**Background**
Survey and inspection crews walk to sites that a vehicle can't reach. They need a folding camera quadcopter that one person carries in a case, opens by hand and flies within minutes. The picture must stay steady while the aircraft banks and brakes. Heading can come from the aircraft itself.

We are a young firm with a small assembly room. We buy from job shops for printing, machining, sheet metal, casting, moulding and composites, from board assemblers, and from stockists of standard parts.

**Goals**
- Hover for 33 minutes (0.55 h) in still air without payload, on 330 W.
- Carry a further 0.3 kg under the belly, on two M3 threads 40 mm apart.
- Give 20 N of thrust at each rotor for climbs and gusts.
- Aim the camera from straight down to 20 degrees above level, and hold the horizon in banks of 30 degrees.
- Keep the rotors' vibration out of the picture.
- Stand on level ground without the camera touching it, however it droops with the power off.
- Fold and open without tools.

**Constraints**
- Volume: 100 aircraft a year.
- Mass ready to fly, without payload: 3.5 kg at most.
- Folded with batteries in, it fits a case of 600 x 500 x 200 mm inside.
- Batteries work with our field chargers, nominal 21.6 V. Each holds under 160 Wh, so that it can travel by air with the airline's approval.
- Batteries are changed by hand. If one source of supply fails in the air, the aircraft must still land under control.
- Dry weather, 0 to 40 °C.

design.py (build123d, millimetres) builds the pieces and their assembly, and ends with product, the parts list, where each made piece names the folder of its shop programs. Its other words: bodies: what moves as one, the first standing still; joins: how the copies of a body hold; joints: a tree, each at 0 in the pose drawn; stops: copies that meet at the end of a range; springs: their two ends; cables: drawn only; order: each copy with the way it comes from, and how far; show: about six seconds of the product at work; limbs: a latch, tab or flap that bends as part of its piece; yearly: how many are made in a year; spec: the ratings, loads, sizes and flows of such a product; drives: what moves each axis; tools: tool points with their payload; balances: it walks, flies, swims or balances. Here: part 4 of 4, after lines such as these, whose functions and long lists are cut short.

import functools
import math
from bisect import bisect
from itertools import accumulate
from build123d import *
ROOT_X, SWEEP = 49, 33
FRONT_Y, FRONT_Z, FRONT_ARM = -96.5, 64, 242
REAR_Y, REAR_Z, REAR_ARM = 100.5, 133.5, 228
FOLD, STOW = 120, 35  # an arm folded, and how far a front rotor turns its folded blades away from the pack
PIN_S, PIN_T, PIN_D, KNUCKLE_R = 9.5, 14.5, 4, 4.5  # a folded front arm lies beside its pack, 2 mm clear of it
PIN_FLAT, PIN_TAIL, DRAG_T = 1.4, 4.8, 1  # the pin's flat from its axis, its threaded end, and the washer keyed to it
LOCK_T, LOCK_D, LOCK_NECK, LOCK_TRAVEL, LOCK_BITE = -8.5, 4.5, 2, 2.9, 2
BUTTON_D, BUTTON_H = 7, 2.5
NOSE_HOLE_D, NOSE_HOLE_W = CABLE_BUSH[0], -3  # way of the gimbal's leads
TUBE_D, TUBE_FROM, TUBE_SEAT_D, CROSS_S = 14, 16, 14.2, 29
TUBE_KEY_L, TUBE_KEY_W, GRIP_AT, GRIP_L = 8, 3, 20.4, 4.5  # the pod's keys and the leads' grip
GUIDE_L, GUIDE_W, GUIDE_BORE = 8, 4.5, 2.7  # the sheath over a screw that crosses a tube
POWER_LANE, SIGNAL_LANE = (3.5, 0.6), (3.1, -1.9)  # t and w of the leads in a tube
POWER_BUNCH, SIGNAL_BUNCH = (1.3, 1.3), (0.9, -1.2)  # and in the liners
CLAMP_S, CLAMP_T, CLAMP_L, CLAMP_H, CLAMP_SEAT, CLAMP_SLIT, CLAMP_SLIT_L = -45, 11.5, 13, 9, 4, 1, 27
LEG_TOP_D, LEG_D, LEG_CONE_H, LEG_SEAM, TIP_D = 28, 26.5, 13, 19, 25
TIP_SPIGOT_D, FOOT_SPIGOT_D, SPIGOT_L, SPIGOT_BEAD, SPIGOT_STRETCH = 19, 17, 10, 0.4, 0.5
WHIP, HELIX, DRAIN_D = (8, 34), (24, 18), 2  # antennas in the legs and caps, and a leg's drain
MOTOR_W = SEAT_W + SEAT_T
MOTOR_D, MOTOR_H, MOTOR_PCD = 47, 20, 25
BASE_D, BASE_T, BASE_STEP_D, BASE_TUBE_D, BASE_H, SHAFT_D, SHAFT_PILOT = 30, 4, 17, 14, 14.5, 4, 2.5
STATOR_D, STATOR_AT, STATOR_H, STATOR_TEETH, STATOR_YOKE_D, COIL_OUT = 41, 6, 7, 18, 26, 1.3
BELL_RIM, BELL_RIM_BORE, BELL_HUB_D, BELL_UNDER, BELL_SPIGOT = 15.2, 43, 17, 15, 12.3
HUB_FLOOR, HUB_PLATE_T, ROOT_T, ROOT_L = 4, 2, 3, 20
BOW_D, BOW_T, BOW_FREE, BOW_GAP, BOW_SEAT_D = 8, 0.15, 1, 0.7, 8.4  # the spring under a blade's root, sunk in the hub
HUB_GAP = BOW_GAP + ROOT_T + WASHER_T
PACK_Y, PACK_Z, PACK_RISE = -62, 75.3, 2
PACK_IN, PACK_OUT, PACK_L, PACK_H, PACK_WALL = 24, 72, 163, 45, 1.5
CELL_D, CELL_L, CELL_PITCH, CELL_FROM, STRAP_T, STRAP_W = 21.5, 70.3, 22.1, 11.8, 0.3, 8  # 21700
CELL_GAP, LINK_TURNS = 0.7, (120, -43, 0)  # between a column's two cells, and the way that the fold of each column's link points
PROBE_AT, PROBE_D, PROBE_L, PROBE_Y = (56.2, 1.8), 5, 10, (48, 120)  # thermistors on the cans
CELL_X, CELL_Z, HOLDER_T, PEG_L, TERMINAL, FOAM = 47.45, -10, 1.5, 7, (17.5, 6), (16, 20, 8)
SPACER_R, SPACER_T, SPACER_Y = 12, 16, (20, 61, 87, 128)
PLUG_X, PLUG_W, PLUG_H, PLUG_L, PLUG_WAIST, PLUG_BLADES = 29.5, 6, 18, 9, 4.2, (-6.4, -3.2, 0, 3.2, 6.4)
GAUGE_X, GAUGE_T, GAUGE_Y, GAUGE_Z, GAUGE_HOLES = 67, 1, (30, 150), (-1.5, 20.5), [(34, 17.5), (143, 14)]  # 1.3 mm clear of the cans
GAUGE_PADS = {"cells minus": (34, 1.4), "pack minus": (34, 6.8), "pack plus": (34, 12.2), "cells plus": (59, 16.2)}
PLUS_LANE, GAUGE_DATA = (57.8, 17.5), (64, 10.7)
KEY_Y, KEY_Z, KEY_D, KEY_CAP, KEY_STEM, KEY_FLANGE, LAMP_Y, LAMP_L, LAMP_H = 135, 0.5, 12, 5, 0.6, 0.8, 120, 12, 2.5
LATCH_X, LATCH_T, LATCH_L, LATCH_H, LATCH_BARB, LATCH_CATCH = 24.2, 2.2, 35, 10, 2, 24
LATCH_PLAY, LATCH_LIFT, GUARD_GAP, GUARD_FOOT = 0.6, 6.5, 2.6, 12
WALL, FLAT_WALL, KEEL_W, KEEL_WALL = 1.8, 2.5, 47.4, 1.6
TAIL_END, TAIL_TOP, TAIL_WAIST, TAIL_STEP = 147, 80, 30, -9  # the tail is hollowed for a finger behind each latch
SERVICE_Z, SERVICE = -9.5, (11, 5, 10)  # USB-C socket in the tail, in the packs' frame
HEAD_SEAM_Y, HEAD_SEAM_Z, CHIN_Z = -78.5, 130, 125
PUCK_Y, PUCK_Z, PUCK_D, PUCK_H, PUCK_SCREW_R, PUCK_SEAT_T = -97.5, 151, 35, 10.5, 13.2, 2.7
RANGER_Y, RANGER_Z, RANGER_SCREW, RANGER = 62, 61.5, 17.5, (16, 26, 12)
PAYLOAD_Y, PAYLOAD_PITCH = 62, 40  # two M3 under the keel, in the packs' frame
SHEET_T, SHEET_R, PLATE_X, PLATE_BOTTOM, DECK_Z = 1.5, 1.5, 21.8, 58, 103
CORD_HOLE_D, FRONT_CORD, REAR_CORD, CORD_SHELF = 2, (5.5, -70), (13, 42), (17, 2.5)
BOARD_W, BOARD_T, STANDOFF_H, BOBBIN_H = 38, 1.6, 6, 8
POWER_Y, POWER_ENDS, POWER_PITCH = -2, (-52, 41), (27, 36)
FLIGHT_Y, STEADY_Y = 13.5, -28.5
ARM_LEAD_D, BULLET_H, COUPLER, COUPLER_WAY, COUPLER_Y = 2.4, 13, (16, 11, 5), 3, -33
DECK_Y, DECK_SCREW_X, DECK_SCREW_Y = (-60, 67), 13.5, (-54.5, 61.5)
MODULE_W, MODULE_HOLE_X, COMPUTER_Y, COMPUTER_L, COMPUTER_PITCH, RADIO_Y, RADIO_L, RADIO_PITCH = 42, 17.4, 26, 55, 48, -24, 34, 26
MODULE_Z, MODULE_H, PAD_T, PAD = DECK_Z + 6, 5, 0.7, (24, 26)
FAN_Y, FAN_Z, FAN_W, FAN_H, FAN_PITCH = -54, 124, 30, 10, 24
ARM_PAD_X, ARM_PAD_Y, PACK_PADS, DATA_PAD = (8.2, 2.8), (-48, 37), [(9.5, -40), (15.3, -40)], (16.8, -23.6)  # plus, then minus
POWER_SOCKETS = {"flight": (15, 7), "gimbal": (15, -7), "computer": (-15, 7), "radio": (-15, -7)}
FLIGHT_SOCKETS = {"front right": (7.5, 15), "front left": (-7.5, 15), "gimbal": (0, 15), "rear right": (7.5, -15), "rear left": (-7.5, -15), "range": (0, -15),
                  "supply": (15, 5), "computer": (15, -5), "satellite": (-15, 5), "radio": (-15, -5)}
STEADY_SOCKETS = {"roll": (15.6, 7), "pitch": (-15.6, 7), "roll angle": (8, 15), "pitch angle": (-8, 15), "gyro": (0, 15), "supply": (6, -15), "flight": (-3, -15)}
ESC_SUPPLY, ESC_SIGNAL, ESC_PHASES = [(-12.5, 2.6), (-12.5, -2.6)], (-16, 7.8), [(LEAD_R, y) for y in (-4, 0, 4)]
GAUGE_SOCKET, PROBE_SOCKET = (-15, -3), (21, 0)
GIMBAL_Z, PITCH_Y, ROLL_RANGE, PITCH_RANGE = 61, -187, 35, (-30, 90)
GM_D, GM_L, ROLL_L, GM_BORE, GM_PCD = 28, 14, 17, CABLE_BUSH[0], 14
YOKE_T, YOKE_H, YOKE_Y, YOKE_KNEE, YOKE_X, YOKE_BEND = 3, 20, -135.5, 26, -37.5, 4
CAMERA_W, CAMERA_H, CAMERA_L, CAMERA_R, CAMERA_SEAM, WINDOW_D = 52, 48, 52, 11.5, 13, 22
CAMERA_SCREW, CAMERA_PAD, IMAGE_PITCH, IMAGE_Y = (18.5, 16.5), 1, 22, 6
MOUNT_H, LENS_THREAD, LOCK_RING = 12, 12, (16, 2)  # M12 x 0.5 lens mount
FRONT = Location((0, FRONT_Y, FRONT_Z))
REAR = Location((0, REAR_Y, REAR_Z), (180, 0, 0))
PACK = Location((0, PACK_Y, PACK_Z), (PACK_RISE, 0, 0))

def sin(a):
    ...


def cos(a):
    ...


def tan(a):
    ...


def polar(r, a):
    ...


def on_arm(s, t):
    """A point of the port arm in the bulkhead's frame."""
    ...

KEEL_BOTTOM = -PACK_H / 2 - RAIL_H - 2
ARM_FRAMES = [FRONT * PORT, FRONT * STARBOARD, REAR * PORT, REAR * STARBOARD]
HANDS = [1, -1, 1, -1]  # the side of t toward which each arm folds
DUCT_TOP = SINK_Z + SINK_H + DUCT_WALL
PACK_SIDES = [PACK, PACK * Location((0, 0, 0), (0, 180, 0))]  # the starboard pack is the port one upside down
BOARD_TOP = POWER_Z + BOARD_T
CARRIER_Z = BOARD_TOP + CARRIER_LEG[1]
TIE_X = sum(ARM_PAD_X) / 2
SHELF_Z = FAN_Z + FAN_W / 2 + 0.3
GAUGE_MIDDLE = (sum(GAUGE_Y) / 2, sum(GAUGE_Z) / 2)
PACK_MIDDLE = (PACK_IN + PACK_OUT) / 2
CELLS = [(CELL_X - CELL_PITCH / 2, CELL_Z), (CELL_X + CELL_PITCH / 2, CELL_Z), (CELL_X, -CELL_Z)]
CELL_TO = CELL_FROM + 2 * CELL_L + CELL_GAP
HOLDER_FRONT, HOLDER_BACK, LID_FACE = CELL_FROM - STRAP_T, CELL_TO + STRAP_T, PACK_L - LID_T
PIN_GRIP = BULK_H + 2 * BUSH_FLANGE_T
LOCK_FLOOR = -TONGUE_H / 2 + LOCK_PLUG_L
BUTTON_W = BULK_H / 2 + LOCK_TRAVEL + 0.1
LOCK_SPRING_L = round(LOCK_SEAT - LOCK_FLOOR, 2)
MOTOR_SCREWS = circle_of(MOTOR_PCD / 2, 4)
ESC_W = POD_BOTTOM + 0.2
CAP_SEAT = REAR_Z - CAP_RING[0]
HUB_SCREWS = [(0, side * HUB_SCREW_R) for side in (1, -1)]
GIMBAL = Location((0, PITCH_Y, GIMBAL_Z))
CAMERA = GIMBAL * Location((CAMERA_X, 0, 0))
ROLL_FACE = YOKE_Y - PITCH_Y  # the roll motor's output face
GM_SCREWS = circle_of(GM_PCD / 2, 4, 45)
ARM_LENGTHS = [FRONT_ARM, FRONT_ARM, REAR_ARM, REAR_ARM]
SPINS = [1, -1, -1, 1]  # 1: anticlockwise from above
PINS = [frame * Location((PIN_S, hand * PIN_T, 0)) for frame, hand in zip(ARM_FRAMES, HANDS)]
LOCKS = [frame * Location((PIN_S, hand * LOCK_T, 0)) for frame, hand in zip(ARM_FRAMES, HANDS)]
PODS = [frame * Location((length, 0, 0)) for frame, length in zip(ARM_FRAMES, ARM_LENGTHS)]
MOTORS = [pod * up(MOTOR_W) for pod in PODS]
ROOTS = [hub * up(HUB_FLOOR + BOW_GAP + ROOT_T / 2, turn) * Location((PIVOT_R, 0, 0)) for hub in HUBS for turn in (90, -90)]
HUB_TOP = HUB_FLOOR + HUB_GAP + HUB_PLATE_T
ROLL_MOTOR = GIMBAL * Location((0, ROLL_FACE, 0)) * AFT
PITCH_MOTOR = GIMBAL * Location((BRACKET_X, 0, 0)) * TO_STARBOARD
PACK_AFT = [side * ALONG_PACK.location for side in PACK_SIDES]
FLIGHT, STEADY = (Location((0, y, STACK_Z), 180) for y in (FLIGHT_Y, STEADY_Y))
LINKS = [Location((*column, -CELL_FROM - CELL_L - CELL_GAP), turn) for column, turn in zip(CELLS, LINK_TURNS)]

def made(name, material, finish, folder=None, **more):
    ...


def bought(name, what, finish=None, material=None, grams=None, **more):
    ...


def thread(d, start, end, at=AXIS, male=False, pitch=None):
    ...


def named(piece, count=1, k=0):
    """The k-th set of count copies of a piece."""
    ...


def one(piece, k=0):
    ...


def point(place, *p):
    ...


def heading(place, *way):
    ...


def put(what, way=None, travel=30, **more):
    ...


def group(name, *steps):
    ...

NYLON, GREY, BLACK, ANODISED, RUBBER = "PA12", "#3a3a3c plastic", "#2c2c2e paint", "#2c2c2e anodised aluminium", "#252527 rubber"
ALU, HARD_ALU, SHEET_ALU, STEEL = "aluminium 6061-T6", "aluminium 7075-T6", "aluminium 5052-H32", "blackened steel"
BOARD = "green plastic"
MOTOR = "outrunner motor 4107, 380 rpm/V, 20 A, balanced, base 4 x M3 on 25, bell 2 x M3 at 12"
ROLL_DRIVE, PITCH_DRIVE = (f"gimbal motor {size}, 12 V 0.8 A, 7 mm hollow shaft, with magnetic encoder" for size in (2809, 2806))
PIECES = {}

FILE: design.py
for entry in [
    *[made(name, NYLON, GREY) for name in ("Lower shell", "Upper shell", "Head", "Puck", "Rear leg", "Nose stand", "Motor pod", "Stub leg", "Antenna base", "Camera front", "Camera back", "Pack case",
                                           "Pack lid", "Front cell holder", "Rear cell holder", "Cell spacer", "Lead guide", "Air duct", "Board carrier")],
    made("Antenna cap", NYLON, "#232325 plastic"),
    *[made(name, HARD_ALU, ANODISED) for name in ("Bulkhead", "Left root sleeve", "Right root sleeve", "Damper bracket", "Floating arm")],
    *[made(name, ALU, ANODISED) for name in ("Motor seat", "Roll housing", "Pitch cap", "Camera bracket", "Clamp arm", "Heat sink")],
    made("Hub", HARD_ALU, "aluminium"), made("Hub plate", ALU, "aluminium"), made("Plate block", ALU, "aluminium"), made("Trim weight", "brass C360", "brass"),
    *[made(name, SHEET_ALU, "aluminium") for name in ("Left side plate", "Right side plate", "Deck")],
    made("Yoke", SHEET_ALU, ANODISED),
    *[made(name, "FR4", BOARD) for name in ("Power board", "Flight controller", "Gimbal controller", "Speed controller", "Pack board")],
    *[made(name, "PA6-GF30", "#48494c plastic") for name in ("Anticlockwise blade", "Clockwise blade")],
    *[made(name, "rubber EPDM", RUBBER) for name in ("Leg tip", "Rear foot")],
    made("Pack key", "rubber EPDM", "#3a3a3c rubber"), made("Lamp window", "acrylic", "#7fc48a plastic"),
    made("Hinge pin", "stainless steel 420", "stainless steel", threads=thread(PIN_D, -PIN_GRIP - PIN_TAIL, -PIN_GRIP - DRAG_T, male=True)),
    made("Hinge bush", "phosphor bronze", "bronze"), made("Friction washer", "stainless steel 304", "stainless steel"),
    made("Lock plunger", "stainless steel 303", "stainless steel", threads=thread(LOCK_NECK, BUTTON_W + BUTTON_H, BUTTON_W, male=True)),
    made("Lock button", ALU, ANODISED, threads=thread(LOCK_NECK, 0, BUTTON_H)), made("Lock spring", "stainless steel 304", "stainless steel"),
    *[bought(name, what, STEEL) for what, names in {
        "ISO7380 M3x4": ["Mount screw"], "ISO7380 M3x5": ["Deck screw"], "ISO7380 M3x6": ["Motor screw", "Web screw"], "ISO7380 M3x14": ["Hub screw"],
        "ISO7380 M3x16": ["Plate screw"], "ISO7380 M3x20": ["Power board screw", "Bracket screw"], "ISO7380 M2.5x5": ["Duct screw"], "ISO7380 M2.5x6": ["Camera screw", "Seat screw"],
        "ISO4762 M2x6": ["Roll motor screw", "Camera bracket screw"], "ISO4762 M2x8": ["Housing screw", "Clamp arm screw"], "ISO4762 M2.5x8": ["Ear screw"],
        "ISO4762 M3x8": ["Leg screw"], "ISO4762 M3x12": ["Sink screw"], "ISO4762 M3x14": ["Clamp screw"], "ISO4026 M3x20": ["Hub stud"], "ISO4035 M3": ["Hub nut"],
        "ISO10642 M2x6": ["Yoke screw"], "ISO10642 M2x10": ["Pitch motor screw"], "ISO10642 M2.5x8": ["Shell screw"], "ISO4026 M6x4": ["Lock plug"],
        "ISO10511 M3": ["Clamp nut"], "ISO7089 M3": ["Clamp washer"], "ISO4035 M4": ["Hinge nut"],
        "TAPPING 2.2x6.5": ["Sensor screw", "Image board screw", "Pack board screw"], "TAPPING 2.2x16": ["Fan screw"],
        "TAPPING 2.2x9.5": ["Head screw", "Puck screw", "Pod screw", "Camera back screw", "Lid screw"]}.items() for name in names],
    *[bought(name, what, "stainless steel") for name, what in (("Cross screw", "ISO7380 M2.5x25"), ("Cross nut", "ISO4035 M2.5"), ("Pod pin", "ISO4762 M2.5x20"), ("Pod pin nut", "ISO4035 M2.5"))],
    bought("Chassis dowel", "ISO2338 2.5x6"), bought("Roll stop pin", "ISO2338 2.5x12"),
    bought("Hinge spring", "disc spring DIN 2093 10 x 4.2 x 0.5, free height 0.75, 375 N at 0.56", STEEL, "spring steel", 0.25, flexible=True),
    bought("Deck nut", "CLINCH M3"), bought("Power standoff", "STANDOFF M3x6"), bought("Module standoff", "STANDOFF M3x6"), bought("Seat insert", "INSERT M2.5x4"),
    bought("Leg insert", "INSERT M3x4"), bought("Payload insert", "INSERT M3x4"), bought("Camera insert", "INSERT M2.5x4"), bought("Stop pin", "ISO2338 2.5x20"),
    bought("Pivot screw", "shoulder screw 4 x 6, M3, low head", STEEL, "steel", 1.2, threads=thread(3, -HUB_PLATE_T - HUB_GAP, -HUB_TOP, male=True)),
    bought("Blade washer", "PTFE washer 4.2 x 11.5 x 0.3", "#303030 plastic", "PTFE", 0.06),
    bought("Pivot spring", f"curved spring washer 4.3 x 8 x 0.15, free height {BOW_FREE}, 19 N/mm", "stainless steel", "stainless spring steel 301", 0.04, flexible=True),
    bought("Rubber mount", "rubber vibration mount 7 x 8, M3 inside at both ends", RUBBER, "rubber", 0.8, threads=thread(3, 0, 3.5) + thread(3, BOBBIN_H, BOBBIN_H - 3.5)),
    bought("Damper", "hollow gimbal damper ball 11.5 x 8, for 3 mm plates with 5 mm eyes", RUBBER, "silicone", 0.6),
    bought("Front tube", "roll-wrapped carbon fibre tube 14 x 10, 120 GPa lengthwise, 199 long, drilled and notched", "#3c3c38 plastic", "carbon fibre", 23),
    bought("Rear tube", "roll-wrapped carbon fibre tube 14 x 10, 120 GPa lengthwise, 185 long, drilled and notched", "#3c3c38 plastic", "carbon fibre", 21.4),
    bought("Bulkhead liner", "nylon sleeving 7.5 x 0.45, cut to 52", "#303030 plastic", "PA6", 0.6, flexible=True),
    bought("Tongue liner", "nylon sleeving 7.5 x 0.45, cut to 9.8", "#303030 plastic", "PA6", 0.1, flexible=True),
    bought("Cable bush", "silicone sleeving 6 x 0.45, cut to 3", RUBBER, "silicone", 0.03), bought("Cable grip", "slit cable gland insert 10.4 x 4.5 with four holes", RUBBER, "rubber NBR", 0.5),
    bought("Cable tie", "cable tie 2.5 x 100, cut short", "black plastic", "PA6", 0.1, flexible=True),
    bought("Lead coupler", "in-line coupler for two JST GH plugs, 6 poles, 1 A", "#efe6cf plastic", "PA6", 1),
    bought("Foam pad", "self-adhesive EPDM foam 16 x 20 x 8", RUBBER, "foam", 0.3),
    bought("Motor base", MOTOR, ANODISED, "aluminium", 13, threads=thread(3, 0, BASE_T, MOTOR_SCREWS)), bought("Stator core", MOTOR, "steel", "steel", 31),
    bought("Stator winding", MOTOR, "copper", "copper", 19), bought("Motor bell", MOTOR, ANODISED, "aluminium", 6, threads=thread(3, MOTOR_H, BELL_UNDER, HUB_SCREWS)),
    bought("Magnet ring", MOTOR, BLACK, "steel", 18), bought("Motor shaft", MOTOR, "stainless steel", "steel", 2),
    bought("Roll stator", ROLL_DRIVE, BLACK, "aluminium", 27, threads=thread(2, ROLL_L, ROLL_L - 4.5, GM_SCREWS)),
    bought("Roll rotor", ROLL_DRIVE, BLACK, "aluminium", 20, threads=thread(2, 0, 4.5, GM_SCREWS)),
    bought("Gimbal stator", PITCH_DRIVE, BLACK, "aluminium", 20, threads=thread(2, GM_L, GM_L - 4.5, GM_SCREWS)),
    bought("Gimbal rotor", PITCH_DRIVE, BLACK, "aluminium", 16, threads=thread(2, 0, 4.5, GM_SCREWS)),
    bought("Image board", "4K camera module with M12 mount, video and supply on one coaxial cable, I2C gyro on its own socket, 1.5 W", "black plastic", "FR4", 9, threads=thread(LENS_THREAD, MOUNT_H, 3, pitch=0.5)),
    bought("Lens", "M12 lens, 8 mm f/1.8, coated", "#1d5a26 paint", "glass", 12, threads=thread(LENS_THREAD, 5, 15, male=True, pitch=0.5)),
    bought("Lens lock ring", "knurled lock ring for M12 x 0.5 lenses, 16 x 2", ANODISED, "aluminium", 0.5, threads=thread(LENS_THREAD, 0, LOCK_RING[1], pitch=0.5)),
    bought("Window", "coated glass window 22 x 1", "clear", "glass", 1),
    bought("Video computer", "video computer module with heading receiver and 128 GB store, 12 V 7 W", BOARD, "FR4", 28), bought("Radio", "radio and video link module, 2.4 GHz, 12 V 5 W", BOARD, "FR4", 18),
    bought("Thermal pad", "self-adhesive thermal pad 24 x 26 x 0.8", "#8090a8 rubber", "acrylic foam", 1.3), bought("Fan", "fan 30 x 30 x 10, 5 V 0.9 W, 2.3 L/s, 45 Pa", "black plastic", "PBT-GF30", 8),
    bought("Service socket", "sealed USB-C panel socket with lead", "black plastic", "PC", 2),
    bought("Satellite receiver", "satellite receiver with patch antenna and compass, 5 V 0.3 W", BOARD, "FR4", 9),
    bought("Range sensor", "laser range sensor, 12 m, 5 V 0.4 W", "black plastic", "PC", 6),
    bought("Radio antenna", "sleeve antenna 2.4 GHz, 8 x 34", "black plastic", "ABS", 3), bought("Heading antenna", "helical satellite antenna 24 x 18", "black plastic", "ABS", 9),
    bought("Battery plug", "blade plug, 5 poles, 30 A a blade", "black plastic", "PA6", 3), bought("Battery socket", "blade socket, 5 poles, 30 A a blade", "black plastic", "PA6", 3),
    bought("Cell", "lithium-ion cell 21700, 3.6 V 5 Ah, 50 A", "#2f7d6b plastic", "steel", 71),
    bought("Cell strap", "nickel-plated copper strap 0.3 x 8 x 30", "nickel", "copper", 0.6), bought("Cell tab", "nickel-plated copper tab 0.3 x 8 x 8", "nickel", "copper", 0.2),
    bought("Plus terminal", "nickel-plated copper strap 0.3 x 6 x 18", "nickel", "copper", 0.3), bought("Insulating ring", "self-adhesive fish paper ring for 21700 cells", "#5d6f66 paint", "card", 0.06),
    bought("Cell link", "soft nickel-plated copper strap 0.3 x 8 x 31", "nickel", "copper", 0.65), bought("Cell barrier", "self-adhesive fish paper 0.25 x 18 x 132", "#5d6f66 paint", "card", 0.7),
    bought("Thermistor", "NTC thermistor 10k on insulated leads, bedded in heat-conducting epoxy", "black plastic", "epoxy", 0.3),
]:
    PIECES.update(entry)

# Every screw in metal without a lock nut, each thin nut, and each lock's plug and button, is set with medium threadlocker; it is not listed as a join
ARMS = ["front left", "front right", "rear left", "rear right"]
SIDES = ["left", "right"]
X, Y, Z, MINUS_X, MINUS_Y, DOWN = [1, 0, 0], [0, 1, 0], [0, 0, 1], [-1, 0, 0], [0, -1, 0], [0, 0, -1]
BLADE_NAMES = named("Anticlockwise blade", 2) + named("Clockwise blade", 4) + named("Anticlockwise blade", 2, 1)
BODIES, JOINS, JOINTS, STOPS, SPRINGS, DRIVES, LIMBS = {"frame": ["Bulkhead-1"]}, [], [], [], [], [], []
ARM_STEPS, HINGE_STEPS, PROP_STEPS, PACK_STEPS = [], [], [], []

for k, arm in enumerate(ARMS):
    front, hand, frame = k < 2, HANDS[k], ARM_FRAMES[k]
    out, inward, high, low = heading(frame, 1, 0, 0), heading(frame, -1, 0, 0), heading(frame, 0, 0, 1), heading(frame, 0, 0, -1)
    bulkhead, sleeve, tube = one("Bulkhead", k // 2), one("Left root sleeve" if hand > 0 else "Right root sleeve", k // 2), one("Front tube" if front else "Rear tube", k % 2)
    pod, base, bell, shaft, plunger, pin = (one(piece, k) for piece in ("Motor pod", "Motor base", "Motor bell", "Motor shaft", "Lock plunger", "Hinge pin"))
    bushes, discs, guides = named("Hinge bush", 2, k), named("Hinge spring", 2, k), [one("Lead guide", k), one("Lead guide", k + 4)]
    stator, rotor, blades = [base, one("Stator core", k), one("Stator winding", k)], [bell, shaft, one("Magnet ring", k)], BLADE_NAMES[2 * k:2 * k + 2]
    washers, bows, liner, lining, grip = named("Blade washer", 2, k), named("Pivot spring", 2, k), one("Bulkhead liner", k), one("Tongue liner", k), one("Cable grip", k)
    cone, antenna, end = (one(piece, k % 2) for piece in (("Stub leg", "Radio antenna", "Leg tip") if front else ("Antenna base", "Heading antenna", "Antenna cap")))
    BODIES[f"{arm} arm"] = [sleeve, tube, pod, pin, cone, antenna, end, lining, grip, *stator, *guides, *discs,
                            *[one(piece, k) for piece in ("Friction washer", "Hinge nut", "Lock spring", "Lock plug", "Cross screw", "Cross nut", "Pod pin", "Pod pin nut", "Motor seat", "Speed controller")],
                            *[name for piece in ("Clamp screw", "Clamp washer", "Clamp nut") for name in named(piece, 2, k)], *named("Clamp washer", 2, k + 4),
                            *named("Seat insert", 4, k), *named("Seat screw", 4, k), *named("Motor screw", 4, k), *named("Pod screw", 4, k)]
    hub_bolts = [named(piece, 2, k % 2) for piece in (["Hub screw"] if front else ["Hub stud", "Hub nut"])]
    BODIES[f"{arm} lock"] = [plunger, one("Lock button", k)]
    BODIES[f"{arm} rotor"] = [*rotor, *washers, *bows, one("Hub", k), one("Hub plate", k), *sum(hub_bolts, []), *named("Pivot screw", 2, k)]
    JOINS += [[tube, sleeve, "glue"], [pod, tube, "clamp"], [pin, sleeve, "press"], [antenna, cone, "glue"], [end, cone, "snap" if front else "glue"], [liner, bulkhead, "glue"],
              [lining, sleeve, "glue"], [grip, tube, "press"], *[[guide, tube, "glue"] for guide in guides], *[[bush, bulkhead, "press"] for bush in bushes],
              *[[name, pod, "press"] for name in named("Seat insert", 4, k)]]
    folded = {f"{arm} blade {n + 1}": 90 * way * (1 if front else -1) for n, way in enumerate((1, -1))} | ({f"{arm} rotor": STOW} if front else {})
    JOINTS += [{"name": f"{arm} fold", "type": "hinge", "on": "frame", "moves": f"{arm} arm", "at": point(PINS[k]), "axis": heading(frame, 0, 0, hand), "range": [0, FOLD],
                "after": {f"{arm} lock": LOCK_TRAVEL, **folded}, "holds_by": [plunger, bulkhead], "lifted": front},
               {"name": f"{arm} lock", "type": "slide", "on": f"{arm} arm", "moves": f"{arm} lock", "at": point(LOCKS[k]), "axis": low, "range": [0, LOCK_TRAVEL]},
               {"name": f"{arm} rotor", "type": "hinge", "on": f"{arm} arm", "moves": f"{arm} rotor", "at": point(MOTORS[k]), "axis": [0, 0, SPINS[k]]}]
    STOPS += [{"joint": f"{arm} fold", "at": angle, "between": [sleeve, bulkhead]} for angle in (0, FOLD)]
    STOPS += [{"joint": f"{arm} lock", "at": 0, "between": [plunger, bulkhead]}, {"joint": f"{arm} lock", "at": LOCK_TRAVEL, "between": [plunger, one("Lock plug", k)]}]
    SPRINGS.append({"copy": one("Lock spring", k), "from": [f"{arm} arm", point(LOCKS[k], 0, 0, LOCK_FLOOR)], "to": [f"{arm} lock", point(LOCKS[k], 0, 0, LOCK_FLOOR + LOCK_SPRING_L)]})
    DRIVES.append({"joint": f"{arm} rotor", "by": [stator[1], rotor[2]], "rated": 0.15, "peak": 0.45, "speed": 36000})
    for n, name in enumerate(blades):
        BODIES[f"{arm} blade {n + 1}"] = [name]
        JOINTS.append({"name": f"{arm} blade {n + 1}", "type": "hinge", "on": f"{arm} rotor", "moves": f"{arm} blade {n + 1}", "at": point(ROOTS[2 * k + n]), "axis": high, "range": [-90, 90],
                       "holds_by": [bows[n], name]})
        STOPS += [{"joint": f"{arm} blade {n + 1}", "at": angle, "between": [name, one("Hub", k)]} for angle in (-90, 90)]
    ARM_STEPS += [
        group(f"{arm} pod", put(pod), put(named("Seat insert", 4, k), high), put(one("Motor seat", k), high), put(named("Seat screw", 4, k), high), put(stator + rotor, high), put(named("Motor screw", 4, k), low)),
        group(f"{arm} cover", put(cone), put(antenna, high if front else low, 60)),
        group(f"{arm} tube", put(tube), put(guides[0], inward), put(guides[1], out), put(grip, inward)),
        group(f"{arm} arm", put(sleeve), put(lining, inward), put(f"@{arm} tube", out), put(one("Cross screw", k), high), put(one("Cross nut", k), low), put(f"@{arm} pod", out, 40),
              put(named("Clamp washer", 2, k), high), put(named("Clamp screw", 2, k), high), put(named("Clamp washer", 2, k + 4), low), put(named("Clamp nut", 2, k), low),
              put(one("Pod pin nut", k), low), put(one("Pod pin", k), high), put(one("Speed controller", k), low),
              put(f"@{arm} cover", low), put(named("Pod screw", 4, k), low), put(end, low))]
    HINGE_STEPS += [put(liner, out, 70), put(bushes[0], high), put(bushes[1], low), put(f"@{arm} arm", out), put(pin, Z), put(one("Friction washer", k), DOWN),
                    *[put(disc, DOWN) for disc in discs], put(one("Hinge nut", k), DOWN), put(plunger, low), put(one("Lock spring", k), low), put(one("Lock plug", k), low),
                    put(one("Lock button", k), high)]
    # A propeller is built from a matched pair of blades, and balanced on a mandrel to 0.5 g mm before it goes on its motor: 0.2 N at the arm's 89 Hz.
    PROP_STEPS += [group(f"{arm} propeller", put(one("Hub", k)), put(bows, high), put(blades, high), put(washers, high), put(one("Hub plate", k), high), put(named("Pivot screw", 2, k), high)),
                   put(f"@{arm} propeller", high), *[put(pair, high) for pair in hub_bolts]]

for k, side in enumerate(SIDES):
    frame = PACK_SIDES[k]
    aft, ahead, outward, inward = heading(frame, 0, 1, 0), heading(frame, 0, -1, 0), heading(frame, 1, 0, 0), heading(frame, -1, 0, 0)
    case, lid, key, lamp, gauge, socket, holder, back = (one(piece, k) for piece in ("Pack case", "Pack lid", "Pack key", "Lamp window", "Pack board", "Battery socket", "Front cell holder", "Rear cell holder"))
    cells, straps, links, probes, spacers = (named(piece, count, k) for piece, count in (("Cell", 6), ("Cell strap", 2), ("Cell link", 3), ("Thermistor", 2), ("Cell spacer", 4)))
    tab, terminal, foam, barrier = (one(piece, k) for piece in ("Cell tab", "Plus terminal", "Foam pad", "Cell barrier"))
    ringed, below = list(zip(cells, named("Insulating ring", 6, k))), heading(frame, 0, 0, -1)
    BODIES[f"{side} pack"] = [case, lid, key, lamp, gauge, socket, holder, back, tab, terminal, foam, barrier, *sum(ringed, ()), *straps, *links, *probes, *spacers, *named("Lid screw", 2, k),
                              *named("Pack board screw", 2, k)]
    welds = [(straps[0], 1), (straps[0], 3), (straps[1], 2), (straps[1], 4), (tab, 0), (terminal, 5), *[(links[n // 2], n) for n in range(6)]]
    JOINS += [[key, case, "glue"], [lamp, case, "glue"], [foam, lid, "glue"], *[[*pair, "glue"] for pair in ringed], *[[strap, cells[n], "weld"] for strap, n in welds],
              [socket, holder, "glue"], *[[spacer, each, "glue"] for n, spacer in enumerate(spacers) for each in cells[n // 2::2]],
              *[[barrier, each, "glue"] for each in cells[2:4]], *[[probe, each, "glue"] for n, probe in enumerate(probes) for each in cells[2 + n::2]]]
    LIMBS.append({"name": f"{side} latch", "of": lid, "box": [[LATCH_X - LATCH_BARB - 0.5, PACK_L + 3.5, -LATCH_H], [LATCH_X + LATCH_T + GUARD_GAP - 0.1, PACK_L + LATCH_L + 1, LATCH_H]],
                  "at": point(frame, LATCH_X + LATCH_T / 2, PACK_L + 3.5, 0), "axis": heading(frame, 0, 0, -1), "range": [0, LATCH_LIFT]})
    LIMBS.append({"name": f"{side} key", "of": key, "box": [[-KEY_CAP, -KEY_CAP, -1.5], [KEY_CAP, KEY_CAP, 2]],
                  "at": point(frame, PACK_OUT - PACK_WALL, KEY_Y - KEY_CAP, KEY_Z), "axis": heading(frame, 0, 0, 1), "range": [0, 8]})
    JOINTS.append({"name": f"{side} pack", "type": "slide", "on": "frame", "moves": f"{side} pack", "at": point(frame, PACK_MIDDLE, 0, 0), "axis": aft, "range": [0, 340],
                   "comes_out": True, "after": {f"{side} latch": LATCH_LIFT}, "holds_by": [lid, "Lower shell-1"]})
    # Every weld is made in the open: a column's link while its two cells stand side by side, the straps on the bonded block's bare ends. The holders go on last.
    folds = [PACK_AFT[k] * link * Location((CELL_PITCH / 2, 0, CELL_GAP / 2)) for link in LINKS]
    PACK_STEPS += [
        *[group(each, put(each), put(paper, ahead if n // 2 == 1 else aft, 5)) for n, (each, paper) in enumerate(ringed)],
        *[group(f"{side} column {n + 1}", put(f"@{cells[2 * n + 1]}"), put(links[n], ahead, 10),
                put(f"@{cells[2 * n]}", heading(fold, 1, 0, 0), 10, turn={"at": point(fold), "axis": heading(fold, 0, 1, 0), "angle": 180})) for n, fold in enumerate(folds)],
        group(f"{side} cells", put(f"@{side} column 3"), put(spacers[1], ahead, 70), put(spacers[0], ahead), put(spacers[2], aft, 70), put(spacers[3], aft), put(f"@{side} column 1", below),
              put(f"@{side} column 2", below), put([straps[0], terminal], aft), put([straps[1], tab], ahead), put(probes, heading(frame, cos(29), 0, sin(29))), put(barrier, outward), put(back, aft), put(holder, ahead),
              put(socket, ahead), put(gauge, outward), put(named("Pack board screw", 2, k), outward)),
        group(f"{side} lid", put(lid), put(foam, ahead)),
        group(f"{side} pack", put(case), put(lamp, outward, 5), put(key, path=[[3 * v for v in inward], [40 * v for v in aft]]), put(f"@{side} cells", aft, 170),
              put(f"@{side} lid", aft), put(named("Lid screw", 2, k), aft)),
        put(f"@{side} pack", aft, 220)]

BODIES["yoke"] = ["Yoke-1", "Roll rotor-1", "Gimbal stator-1", "Pitch cap-1", "Stop pin-1", "Roll stop pin-1", "Cable bush-4", "Cable bush-5", *named("Yoke screw", 4),
                  *named("Pitch motor screw", 4)]
BODIES["camera"] = ["Camera bracket-1", "Gimbal rotor-1", "Camera front-1", "Camera back-1", "Trim weight-1", "Image board-1", "Lens-1", "Lens lock ring-1", "Window-1", "Cable bush-6", "Cable bush-7",
                    *named("Clamp arm", 2), *named("Camera insert", 2), *named("Camera screw", 2), *[name for piece in ("Camera bracket screw", "Clamp arm screw", "Camera back screw", "Image board screw") for name in named(piece, 4)]]
JOINTS += [{"name": "roll", "type": "hinge", "on": "frame", "moves": "yoke", "at": point(ROLL_MOTOR), "axis": Y, "range": [-ROLL_RANGE, ROLL_RANGE]},
           {"name": "pitch", "type": "hinge", "on": "yoke", "moves": "camera", "at": point(PITCH_MOTOR), "axis": X, "range": list(PITCH_RANGE)}]
DRIVES += [{"joint": "roll", "by": ["Roll stator-1", "Roll rotor-1"], "rated": 0.06, "peak": 0.12, "speed": 300},
           {"joint": "pitch", "by": ["Gimbal stator-1", "Gimbal rotor-1"], "rated": 0.04, "peak": 0.08, "speed": 300}]
PLATES = ["Left side plate-1", "Right side plate-1"]
DOWELS = [named("Chassis dowel", 2, k) + named("Chassis dowel", 4, k + 1) for k in range(2)]
BUSHED = ["Bulkhead-1", "Bulkhead-1", "Roll housing-1", "Yoke-1", "Yoke-1", "Camera bracket-1", "Camera bracket-1"]
JOINS += [*[[one(piece, n), PLATES[n // 2], "press"] for piece in ("Deck nut", "Power standoff") for n in range(4)], *[[name, "Deck-1", "press"] for name in named("Module standoff", 8)],
          *[[one(piece, n), "Lower shell-1", "press"] for piece in ("Leg insert", "Payload insert") for n in range(2)], *[[one("Camera insert", n), "Camera front-1", "press"] for n in range(2)],
          *[[one("Rear foot", n), one("Rear leg", n), "snap"] for n in range(2)], ["Window-1", "Camera front-1", "glue"],
          ["Thermal pad-1", "Video computer-1", "glue"], ["Thermal pad-2", "Radio-1", "glue"], ["Stop pin-1", "Yoke-1", "press"], *[[one("Cable bush", n), host, "glue"] for n, host in enumerate(BUSHED)],
          ["Roll stop pin-1", "Yoke-1", "press"], ["Trim weight-1", "Camera front-1", "glue"], ["Service socket-1", "Lower shell-1", "glue"],
          ["Lead coupler-1", "Air duct-1", "glue"], *[[name, "Board carrier-1", "tie"] for name in named("Cable tie", 4)],
          *[[name, one("Plate block", k), "press"] for k in range(2) for name in DOWELS[k]],
          *[[one("Damper", n), one(piece, n // 3), "snap"] for piece in ("Damper bracket", "Floating arm") for n in range(6)]]

# The battery plugs hang on the power board's leads until the belly is on. The power board's four supply leads are plugged before the carrier goes over it.
# All other sockets in the chassis face up, and are plugged before the deck is on; the modules' leads are drawn up through its windows and plugged at the modules' ends.
# The satellite receiver's coiled lead reaches the coupler on the duct while the top is held 100 mm above its place.
ORDER = [
    *[group(f"{side} plate", put(PLATES[k]), put(named("Deck nut", 2, k), DOWN, 8), put(named("Power standoff", 2, k), DOWN, 12)) for k, side in enumerate(SIDES)],
    *[group(f"{end} block", put(one("Plate block", k)), put(DOWELS[k][:2], way), put(DOWELS[k][2:4], X), put(DOWELS[k][4:], MINUS_X)) for k, (end, way) in enumerate((("front", DOWN), ("rear", Z)))],
    group("stern", put("Bulkhead-2"), put("@rear block", DOWN), put(named("Plate screw", 4, 1), DOWN)),
    group("carrier", put("Board carrier-1"), put(named("Rubber mount", 8), Z), put(named("Mount screw", 8), DOWN)),
    group("deck", put("Deck-1"), put(named("Module standoff", 8), DOWN)),
    group("duct", put("Air duct-1"), put("Fan-1", MINUS_Y), put(named("Fan screw", 4), MINUS_Y), put("Lead coupler-1", Z)),
    put("Bulkhead-1"), put("Cable bush-1", MINUS_Y), put("Cable bush-2", Y), put("@front block", Z), put(named("Plate screw", 4), Z),
    put("@left plate", X), put(named("Web screw", 2), X), put("@stern", MINUS_X), put(named("Web screw", 2, 2), X),
    put("@right plate", MINUS_X), put(named("Web screw", 2, 1) + named("Web screw", 2, 3), MINUS_X),
    put("Power board-1", path=[[0, 0, 12], [0, 8, 0], [0, 0, 35]]), put("@carrier", Z, 45), put(named("Power board screw", 4), Z, 45),
    *ARM_STEPS, *HINGE_STEPS, put(named("Cable tie", 4), in_place="tied"), put(["Flight controller-1", "Gimbal controller-1"], Z), put(named("Mount screw", 8, 1), Z),
    group("belly", put("Lower shell-1"), put(named("Leg insert", 2), DOWN), put(named("Payload insert", 2), heading(PACK, 0, 0, -1)), put("Service socket-1", heading(PACK, 0, 1, 0)),
          put("Range sensor-1", Z, 60), put(named("Sensor screw", 2), Z, 60), put(named("Rear leg", 2), DOWN), put(named("Leg screw", 2), DOWN, 55), put(named("Rear foot", 2), DOWN)),
    put("@belly", DOWN, 80), put(named("Shell screw", 4), DOWN), put(named("Ear screw", 8, 1), DOWN), put(named("Battery plug", 2), heading(PACK, 0, 0, 1)),
    group("lens", put("Lens-1"), put("Lens lock ring-1", Y)),
    group("optics", put("Image board-1"), put("@lens", MINUS_Y)),  # the lens is focused, and its ring is jammed against the mount
    group("camera", put("Camera front-1"), put("Camera insert-1", Z), put("Camera insert-2", DOWN), put("Window-1", MINUS_Y), put("Trim weight-1", Y), put("@optics", Y, 45),
          put(named("Image board screw", 4), Y), put("Camera back-1", Y), put(named("Camera back screw", 4), Y)),
    group("yoke", put("Yoke-1"), put("Stop pin-1", MINUS_X), put("Roll stop pin-1", Y), put("Cable bush-4", MINUS_Y, 10), put("Cable bush-5", MINUS_X)),
    group("bracket", put("Camera bracket-1"), put("Cable bush-6", MINUS_X), put("Cable bush-7", X)),
    group("gimbal", put("Roll housing-1"), put("Cable bush-3", Y), put(["Roll stator-1", "Roll rotor-1"], MINUS_Y), put(named("Roll motor screw", 4), Y), put("@yoke", MINUS_Y),
          put(named("Yoke screw", 4), MINUS_Y), put(["Gimbal stator-1", "Gimbal rotor-1"], X), put("Pitch cap-1", MINUS_X), put(named("Pitch motor screw", 4), MINUS_X), put("@bracket", X),
          put(named("Camera bracket screw", 4), X), put("Clamp arm-2", DOWN), put(named("Clamp arm screw", 2, 1), DOWN), put("@camera", Z, 60), put("Camera screw-2", DOWN), put("Clamp arm-1", Z),
          put(named("Clamp arm screw", 2), Z), put("Camera screw-1", Z), put(named("Floating arm", 2), Z), put(named("Housing screw", 4), Z), put(named("Damper", 6), DOWN),
          put(named("Damper bracket", 2), DOWN)),
    put("@gimbal", DOWN, 45), put("Nose stand-1", DOWN), put(named("Bracket screw", 4), DOWN),
    put("@deck", Z, 50), put(named("Deck screw", 4), Z), put(["Video computer-1", "Radio-1"], Z), put(named("Thermal pad", 2), Z), put("Heat sink-1", Z), put(named("Sink screw", 8), Z),
    put("@duct", Z), put(named("Duct screw", 4), Z),
    group("head", put("Head-1"), put("Satellite receiver-1", Z), put("Puck-1", Z), put(named("Puck screw", 3), DOWN)),
    group("top", put("Upper shell-1"), put("@head", Z), put(named("Head screw", 4), DOWN, 15)),
    put("@top", Z, 100), put(named("Ear screw", 8), Z), put(named("Shell screw", 4, 1), Z),
    *PROP_STEPS, *PACK_STEPS]


def lead(d, finish, *stages):
    """A cable through stages (body, frame, points). A corner is bent at a little over three diameters, or at the radius that its point carries; two that lie close share the run between them."""
    way = [(body, (frame * Location(p[:3])).position, p[3] if len(p) > 3 else max(3.3 * d, 1.5)) for body, frame, points in stages for p in points]
    runs = [b[1] - a[1] for a, b in zip(way, way[1:])]
    reaches = [0, *[radius * tan(before.get_angle(after) / 2) for (_, _, radius), before, after in zip(way[1:], runs, runs[1:])], 0]
    shares = [min(1, run.length / max(a + b, 0.01)) for run, a, b in zip(runs, reaches, reaches[1:])]
    through = [(*way[0][:2], runs[0])]
    for k, (body, corner, _) in enumerate(way[1:], 1):
        reach = reaches[k] * min(shares[k - 1:k + 1])
        before, after = runs[k - 1], runs[min(k, len(runs) - 1)]
        for p, run in [(corner - before.normalized() * reach, before), (corner + after.normalized() * reach, after)] if reach > 0.2 else [(corner, after)]:
            through += [(body, p, run)] * ((p - through[-1][1]).length > 0.2)
    return {"d": d, "finish": finish, "through": [[body, [round(v, 2) for v in p], [round(v, 3) for v in run.normalized()]] for body, p, run in through]}


def fixed(*points):
    return "frame", Location(), points


def risen(frame, socket, z):
    """A socket on a controller, and the point above it where its cable turns."""
    x, y, top = point(frame, *socket, BOARD_T)
    return [(x, y, top), (x, y, z or SIGNAL_Z)]


def flight(name, z=None):
    return risen(FLIGHT, FLIGHT_SOCKETS[name], z)


def steady(name, z=None):
    return risen(STEADY, STEADY_SOCKETS[name], z)


def supply(name, riser, z):
    """From a socket of the power board, under the carrier's rail, and up between the two controllers to the height z."""
    (x, y), low = POWER_SOCKETS[name], CARRIER_Z - 2.2
    return [(x, POWER_Y + y, BOARD_TOP), (x, POWER_Y + y, low), (riser, GAP_Y, low), (riser, GAP_Y, z)]


def under(module, x):
    """A socket at the computer's rear end (0) or the radio's front end (1), and the two bends that lead its cable below the deck."""
    edge, end = (COMPUTER_Y + COMPUTER_L / 2, 1) if module == 0 else (RADIO_Y - RADIO_L / 2, -1)
    return [(x, edge, MODULE_Z - 1.5), (x, edge + 5.5 * end, MODULE_Z - 1.5), (x, edge + 5.5 * end, LANE_Z)]


# Supply rails
#   21.6 V, 15 A in hover, 66 A at full thrust: two packs, each of six cells in series -> its 50 A fuse and cut-off transistors -> blade plug -> its own ideal diode on the power
#   board -> shunt. No pack can charge the other, and an empty bay's blades are dead. A pack gives up to 40 A; on one pack the flight controller holds the thrust to 28 A (1.5 g), and lands.
#   Braking, 115 J from full thrust to hover, 16 A for 0.3 s: back into the packs through a return transistor across each diode. The flight controller closes it ahead of a cut
#   in thrust, for each pack that reports itself within 0.3 V of the fuller one.
#   A pack's key wakes it and switches it off. The outer blades of a plug are plus, the inner ones minus and the middle one data, so one pack fits either bay;
#   each pair is drawn as one lead
#   12 V, 3 A: power board -> video computer 0.6 A, radio 0.4 A, gimbal controller 1.6 A peak.
#   5 V, 3 A: power board -> flight controller -> satellite receiver and range sensor. The radio module feeds the fan, the computer the camera.
# Drivers and inputs
#   Each rotor: 25 A fuse -> 2 mm bullet contacts (plus a socket, minus a pin) -> 16 AWG pair -> speed controller in the pod (16 A at full thrust, 20 A from sagging cells) -> three 18 AWG leads (16 A, 18 A
#   to speed up). It reads back EMF and its supply, and brakes electrically while that is under 26 V. Its red and green lamps show the side and that it is armed.
#   Throttle and stop: flight controller -> twisted pair -> speed controller, which stops on a disarm command or when the signal is lost.
#   Roll and pitch motors: gimbal controller -> three phase wires and three encoder wires each. The camera's gyro: four wires straight to the gimbal controller.
#   Camera: coaxial cable -> video computer -> radio -> coaxial cables -> antennas in the front legs. Recordings, logs and settings: computer -> USB-C socket in the tail.
#   Heading antennas: coaxial cables -> receiver on the computer. Satellite receiver and compass (by the coupler on the duct) and range sensor: flight controller.
#   Each pack: seven taps and two thermistors on the cans -> pack board (cell monitor, shunt, key, lamps), which cuts off at over- and under-voltage, over-current and heat,
#   and reports its state by the data blade and the power board to the flight controller.
#   Every plug passes its bores one at a time: bullets of 3 mm and JST SH of 2 poles the arms' 7.5, JST SH of 3 and 4 poles (5 x 2.8), JST SUR of 3 and coaxial plugs the gimbal's 6.
#   On the gimbal controller each kind of lead has its own plug: motors SH of 3 poles, gyro SH of 4, flight controller SH of 5, encoders SUR of 3, supply PH of 2.
#   Twisted pairs and cables of several cores are drawn as one line, the seven taps as two, and the braided sleeve that binds each arm's leads from their tie on is left out
RED, DARK, PALE = "red rubber", "black rubber", "grey plastic"
ESC_TOP, GAP_Y = ESC_W + BOARD_T, (FLIGHT_Y + STEADY_Y) / 2
SIGNAL_Z, LANE_Z, SIGNAL_X, COAX_X, THIN_RISER = 98, 100, 6.25, 4.7, 30.5
# An arm's loop holds 50 mm of slack, of which folding draws 33 at most. Heights: where the leads turn over their tie, and the loop's bight.
LOOP_R, FRONT_LOOP, REAR_LOOP = 7.5, (91, 112), (96, 70)
CABLES = []
for k, arm in enumerate(ARMS):
    front, hand, frame, body = k < 2, HANDS[k], ARM_FRAMES[k], f"{arm} arm"
    pad_y, (turn_z, bight_z) = POWER_Y + ARM_PAD_Y[not front], FRONT_LOOP if front else REAR_LOOP

    def through_arm(x, bunch, lane, riser=None):
        """Round the loop at x, along the riser, through the liners and the grip, and past the first guide."""
        (t, w), (wide, high) = bunch, lane
        riser = riser or on_arm((x - ROOT_X - t * sin(SWEEP)) / cos(SWEEP), t)[1]
        _, y, z = point(FRONT if front else REAR, x, riser, w)
        loop = ([(pad_y - 2 * LOOP_R, turn_z), (pad_y - 2 * LOOP_R, bight_z), (pad_y - 4 * LOOP_R, bight_z), (pad_y - 4 * LOOP_R, turn_z + 4), (y, turn_z - 8)] if front else
                [(pad_y + 2 * LOOP_R, turn_z), (pad_y + 2 * LOOP_R, bight_z), (y, bight_z)])
        mouth = [(-41, hand * t, w)] * (w < 0)
        return [fixed(*[(hand * x, *p, LOOP_R) for p in loop], (hand * x, y, z, 4.2 if w < 0 else LOOP_R)), ("frame", frame, [*mouth, (-20, hand * t, w)]),
                (body, frame, [(TUBE_FROM - 2, hand * t, w), (GRIP_AT - 0.5, hand * wide, high), (CROSS_S + GUIDE_L, hand * wide, high)])]

    (wide, over), (narrow, below), far = POWER_LANE, SIGNAL_LANE, [CLAMP_S - GUIDE_L, CLAMP_S + GUIDE_L]
    for way, x, pad, finish in zip((1, -1), ARM_PAD_X, ESC_SUPPLY, (RED, DARK)):
        twist = [(-ARM_LENGTHS[k] / 2, 0, over + 1.3 * (1 + way))] * (hand < 0)
        CABLES.append(lead(ARM_LEAD_D, finish, fixed((hand * x, pad_y, BOARD_TOP), (hand * x, pad_y, turn_z, LOOP_R)), *through_arm(x, (way * POWER_BUNCH[0], POWER_BUNCH[1]), (way * wide, over)),
                           (body, PODS[k], [*twist, *[(s, way * wide, over) for s in far], (*pad, over), (*pad, ESC_TOP)])))
    to_loop = [(12, -12, SIGNAL_Z), (12, -24, LANE_Z), (11, -45, LANE_Z), (SIGNAL_X, pad_y - 4, turn_z)] if front else [(SIGNAL_X, pad_y + 3, turn_z)]
    CABLES.append(lead(1.4, PALE, fixed(*flight(arm), *[(hand * x, y, z) for x, y, z in to_loop]), *through_arm(SIGNAL_X, SIGNAL_BUNCH, SIGNAL_LANE, THIN_RISER),
                       (body, PODS[k], [*[(s, hand * narrow, below) for s in far], (-21.5, hand * narrow, below - 0.8), (*ESC_SIGNAL, below - 0.8), (*ESC_SIGNAL, ESC_TOP)])))
    top, (*out, (x, y, _)) = LEG_SEAM - FRONT_Z - SPIGOT_L + WALL + WHIP[1] if front else CAP_SEAT - 1, under(front, hand * COAX_X)
    CABLES.append(lead(1.2, DARK, fixed(*out, (x, y, turn_z + 7 * front), *[(x, pad_y - 4, turn_z)] * front), *through_arm(COAX_X, (-SIGNAL_BUNCH[0], SIGNAL_BUNCH[1]), (-narrow, below), THIN_RISER),
                       (body, PODS[k], [*[(s, -hand * narrow, below) for s in far], (-20, 0, below + 0.5), (0, 0, below + 0.5), (0, 0, top)])))
    CABLES += [lead(1.8, DARK, (body, PODS[k], [(*pad, ESC_TOP), (*pad, MOTOR_W + STATOR_AT - COIL_OUT)])) for pad in ESC_PHASES]
    # A silicone cord, knotted in its hole and slung round the bight, draws the slack back as the arm opens.
    (x, y), knot_z, pull = (FRONT_CORD, SHELF_Z + CORD_SHELF[1], 1) if front else (REAR_CORD, PLATE_BOTTOM, -1)
    bight_y = pad_y - 3 * LOOP_R if front else pad_y + 3.5 * LOOP_R
    sling = [(TIE_X + across, bight_y, bight_z + pull * rise, 1.8) for across, rise in ((4.6, 2.5), (4.6, -1.9), (-4.6, -1.9), (-4.6, 1.9), (3, 2.5))]
    CABLES.append(lead(1.2, DARK, fixed(*[(hand * p[0], *p[1:]) for p in [(x, y, knot_z), (x, y, knot_z - 6 * pull), *sling]])))

for k, side in enumerate(SIDES):
    way, frame, body = 1 - 2 * k, PACK_SIDES[k], f"{side} pack"
    for (x, y), run, z, d, finish in zip((*PACK_PADS, DATA_PAD), (12.3, 15.5, 18.3), (-4.7, -7.7, -2.7), (2.8, 2.8, 0.8), (RED, DARK, PALE)):
        high = CARRIER_Z - 2.8
        CABLES.append(lead(d, finish, ("frame", PACK, [(way * (PLUG_X - PLUG_W / 2), 1.5 - PLUG_L, z), (way * run, 1.5 - PLUG_L, z)]),
                           fixed((way * run, POWER_Y + y - 11, high), (way * x, POWER_Y + y, high), (way * x, POWER_Y + y, BOARD_TOP))))
    lane, room, flank = GAUGE_X - 1.4, 5.5, PLUG_X + PLUG_W / 2

    def to_board(pad, finish, start, x):
        """Across the room ahead of the cells, and back along the board to a pad."""
        y, z = GAUGE_PADS[pad]
        return lead(2.8, finish, (body, frame, [start, (x, room, z), (lane, room, z), (lane, y, z)]))

    def to_socket(socket, shift, finish, *start):
        """Into a socket on the back of the board."""
        y, z = GAUGE_MIDDLE[0] + socket[0] + shift, GAUGE_MIDDLE[1] + socket[1]
        return lead(0.6, finish, (body, frame, [*start, (GAUGE_X - 7, y, z), (GAUGE_X, y, z)]))

    data_z, bead = GAUGE_DATA[1] - 1.2, (PROBE_AT[0] + 2, PROBE_AT[1] + 1.2)
    CABLES += [to_board("cells minus", DARK, (CELLS[0][0] + 2, HOLDER_FRONT - 1.4, CELL_Z + 2), 50), to_board("pack minus", DARK, (flank, room, -2), 45), to_board("pack plus", RED, (flank, room, 4), 42),
               lead(0.8, PALE, (body, frame, [(flank, room, 1), (44, room, data_z), (lane, room, data_z), (lane, GAUGE_DATA[0] - 8, data_z), (GAUGE_X, *GAUGE_DATA)])),
               lead(2.8, RED, (body, frame, [(PLUS_LANE[0], CELL_TO, PLUS_LANE[1]), (PLUS_LANE[0], GAUGE_PADS["cells plus"][0] + 16, PLUS_LANE[1]), (lane, *GAUGE_PADS["cells plus"])])),
               to_socket(GAUGE_SOCKET, 1, PALE, (CELL_X + CELL_PITCH / 2 + 0.6, CELL_FROM + CELL_L + CELL_GAP / 2, -CELL_Z)),
               to_socket(GAUGE_SOCKET, -1, DARK, (PLUS_LANE[0] - 2.3, CELL_TO, PLUS_LANE[1] + 1), (PLUS_LANE[0] - 2.3, CELL_TO - 4, PLUS_LANE[1] + 2.2), (GAUGE_X - 7, CELL_TO - 8, PLUS_LANE[1] + 2.2), (GAUGE_X - 7, CELL_TO - 14, 14.5), (GAUGE_X - 7, 84, 14.5)),
               to_socket(PROBE_SOCKET, -1, PALE, (bead[0], PROBE_Y[0], bead[1]), (bead[0] + 1.5, PROBE_Y[0] + 8, bead[1]), (bead[0] + 1.5, SPACER_Y[2] + SPACER_T, bead[1])),
               to_socket(PROBE_SOCKET, 1, PALE, (bead[0], PROBE_Y[1], bead[1]))]


def down_nose(x, z):
    """From the height z above the gimbal controller, down between the front arms' leads."""
    y = POWER_Y + ARM_PAD_Y[0] - 6.5 - (z - SIGNAL_Z) / 1.5
    return [(x, y, z), (x, y, NOSE_Z + 8)]


NOSE_Z, LEAD_D, BESIDE_FAN, COUPLER_Z = FRONT_Z + NOSE_HOLE_W, 1.1, FAN_W / 2 + 2.6, DUCT_TOP + COUPLER_WAY
COIL = [(x, PUCK_Y + y, 132.5 + 0.7 * k, 9) for k, (x, y) in enumerate(polar(11, -90 - 60 * n) for n in range(-4, 12))]  # stretches by 120 mm
CABLES += [
    lead(1.8, PALE, fixed(*supply("flight", -3.5, SIGNAL_Z), (-3.7, 7, SIGNAL_Z), *flight("supply")[::-1])),
    lead(1.6, RED, fixed(*supply("gimbal", -1, LANE_Z + 1.5), *steady("supply", LANE_Z + 1.5)[::-1])),
    lead(1.4, RED, fixed(*supply("computer", -7.3, LANE_Z), *under(0, -6.3)[::-1])),
    lead(1.4, RED, fixed(*supply("radio", -5.5, SIGNAL_Z), (-9, -12.5, LANE_Z), *under(1, -8)[::-1])),
    lead(1.2, PALE, fixed(*flight("gimbal"), *steady("flight")[::-1])),
    lead(1.2, PALE, fixed(*flight("computer", LANE_Z), (-9, 28, LANE_Z), *under(0, -7.8)[::-1])),
    lead(1.2, PALE, fixed(*flight("radio", LANE_Z), (8, 8, LANE_Z), *under(1, 8)[::-1])),
    lead(1.2, DARK, fixed(*under(0, 2.6), *under(1, 2.6)[::-1])),
    lead(1.4, DARK, ("frame", PACK, [(0, TAIL_END - PACK_Y - SERVICE[2] - run, SERVICE_Z) for run in (0, 30)]), fixed((0, REAR_Y - 20, 84.5), (0, DECK_Y[1], 92.5), *under(0, -0.6)[::-1])),
    *[lead(1.2, finish, ("frame", Location((x, 0, 0)), [*flight("range"), (0, RANGER_Y - 8, SIGNAL_Z), (0, RANGER_Y - 8, RANGER_Z + 4)])) for x, finish in ((0.6, PALE), (-0.6, DARK))],
    lead(1.8, PALE, fixed(*flight("satellite"), (BESIDE_FAN, 0, SIGNAL_Z), *[(BESIDE_FAN, y, z) for y, z in ((DECK_Y[0] - 7, SIGNAL_Z), (DECK_Y[0] - 7, COUPLER_Z), (COUPLER_Y, COUPLER_Z))],
                          (0, COUPLER_Y, COUPLER_Z))),
    lead(1.8, PALE, fixed((0, COUPLER_Y, COUPLER_Z), (-BESIDE_FAN, COUPLER_Y, COUPLER_Z), (-BESIDE_FAN, HEAD_SEAM_Y, COUPLER_Z), *COIL[:-1], COIL[-1][:3], (0, PUCK_Y, COIL[-1][2] + 3), (0, PUCK_Y, PUCK_Z))),
    lead(1, RED, fixed(under(1, -2.4)[0], (-2.4, FAN_Y + 6, MODULE_Z - 3), (-2.4, FAN_Y - 2, MODULE_Z - 3), (-2.4, FAN_Y - 6, FAN_Z - FAN_W / 2)))]


def to_gimbal(start, shift):
    """From the fuselage through the nose to the back of the roll motor, with a loop for the dampers."""
    run = [(-66, 0), (FRONT_Y + 2, 0), (FRONT_Y - 6, -5), (FRONT_Y - 14, 0), (PITCH_Y + ROLL_FACE + ROLL_L, 0)]
    return fixed(*start, *[(shift, y, NOSE_Z + z) for y, z in run])


def along_yoke(shift):
    """On through the roll motor, along the yoke, round its lower edge and under the cap into the pitch motor."""
    front, inner, outer, turn, low = ROLL_FACE - YOKE_T - 4, YOKE_X + 3.2, YOKE_X - YOKE_T - 1.1, 22 - shift, -YOKE_H / 2 - 4
    return "yoke", GIMBAL, [(shift, front - shift, 0), (-YOKE_KNEE + 4, front - shift, shift), (inner, front - 13, shift), (inner, turn, shift), (inner, turn, low), (outer, turn, low), (outer, turn, -shift),
                            (outer, 0, -shift), (YOKE_X + 1, 0, -shift)]


def into_camera(shift):
    flank, back = 7 - CAMERA_W / 2, IMAGE_Y + 9
    return "camera", CAMERA, [(flank, 0, shift), (flank, back, shift), (0, back, shift), (0, IMAGE_Y + BOARD_T, shift)]


CABLES += [
    lead(LEAD_D, DARK, to_gimbal([*steady("roll"), (-1, -40, SIGNAL_Z), *down_nose(-1, SIGNAL_Z)], -2.2)),
    lead(LEAD_D, DARK, to_gimbal([*steady("pitch"), (1, -40, SIGNAL_Z), *down_nose(1, SIGNAL_Z)], 1.2), along_yoke(1.2)),
    lead(LEAD_D, PALE, to_gimbal([*steady("gyro", LANE_Z), *down_nose(0, LANE_Z)], -1), along_yoke(-1), into_camera(1)),
    lead(0.8, DARK, to_gimbal([*under(0, 1.1), *down_nose(1.1, LANE_Z)], 0), along_yoke(0), into_camera(0))]


def rotors(turns):
    return {f"{arm} rotor": 360 * turns for arm in ARMS}


product = {
    "name": "Folding camera quadcopter", "yearly": 100, "balances": True,
    "pieces": PIECES, "bodies": BODIES, "joins": JOINS, "joints": JOINTS, "stops": STOPS, "springs": SPRINGS, "limbs": LIMBS, "drives": DRIVES, "cables": CABLES, "order": ORDER,
    "tools": [{"on": "Lower shell-1", "at": point(PACK, 0, PAYLOAD_Y, KEEL_BOTTOM), "payload_kg": 0.3}],
    "show": [{"move": {**rotors(2), "pitch": 90}, "seconds": 1.5, "steady": True}, {"move": {**rotors(4), "pitch": -30}, "seconds": 1.5, "steady": True},
             {"move": {**rotors(5), "pitch": 0, "roll": 35}, "seconds": 0.75, "steady": True}, {"move": {**rotors(7), "roll": -35}, "seconds": 1.5, "steady": True},
             {"move": {**rotors(8), "roll": 0}, "seconds": 0.75, "steady": True}],
    "spec": {"grams": 3000, "volts": 21.6, "watts": 330, "run_hours": 0.55,
             "loads": [{"on": pod, "newtons": 20, "way": Z} for pod in ("Motor pod-1", "Motor pod-3")]},  # a rotor's full thrust
}
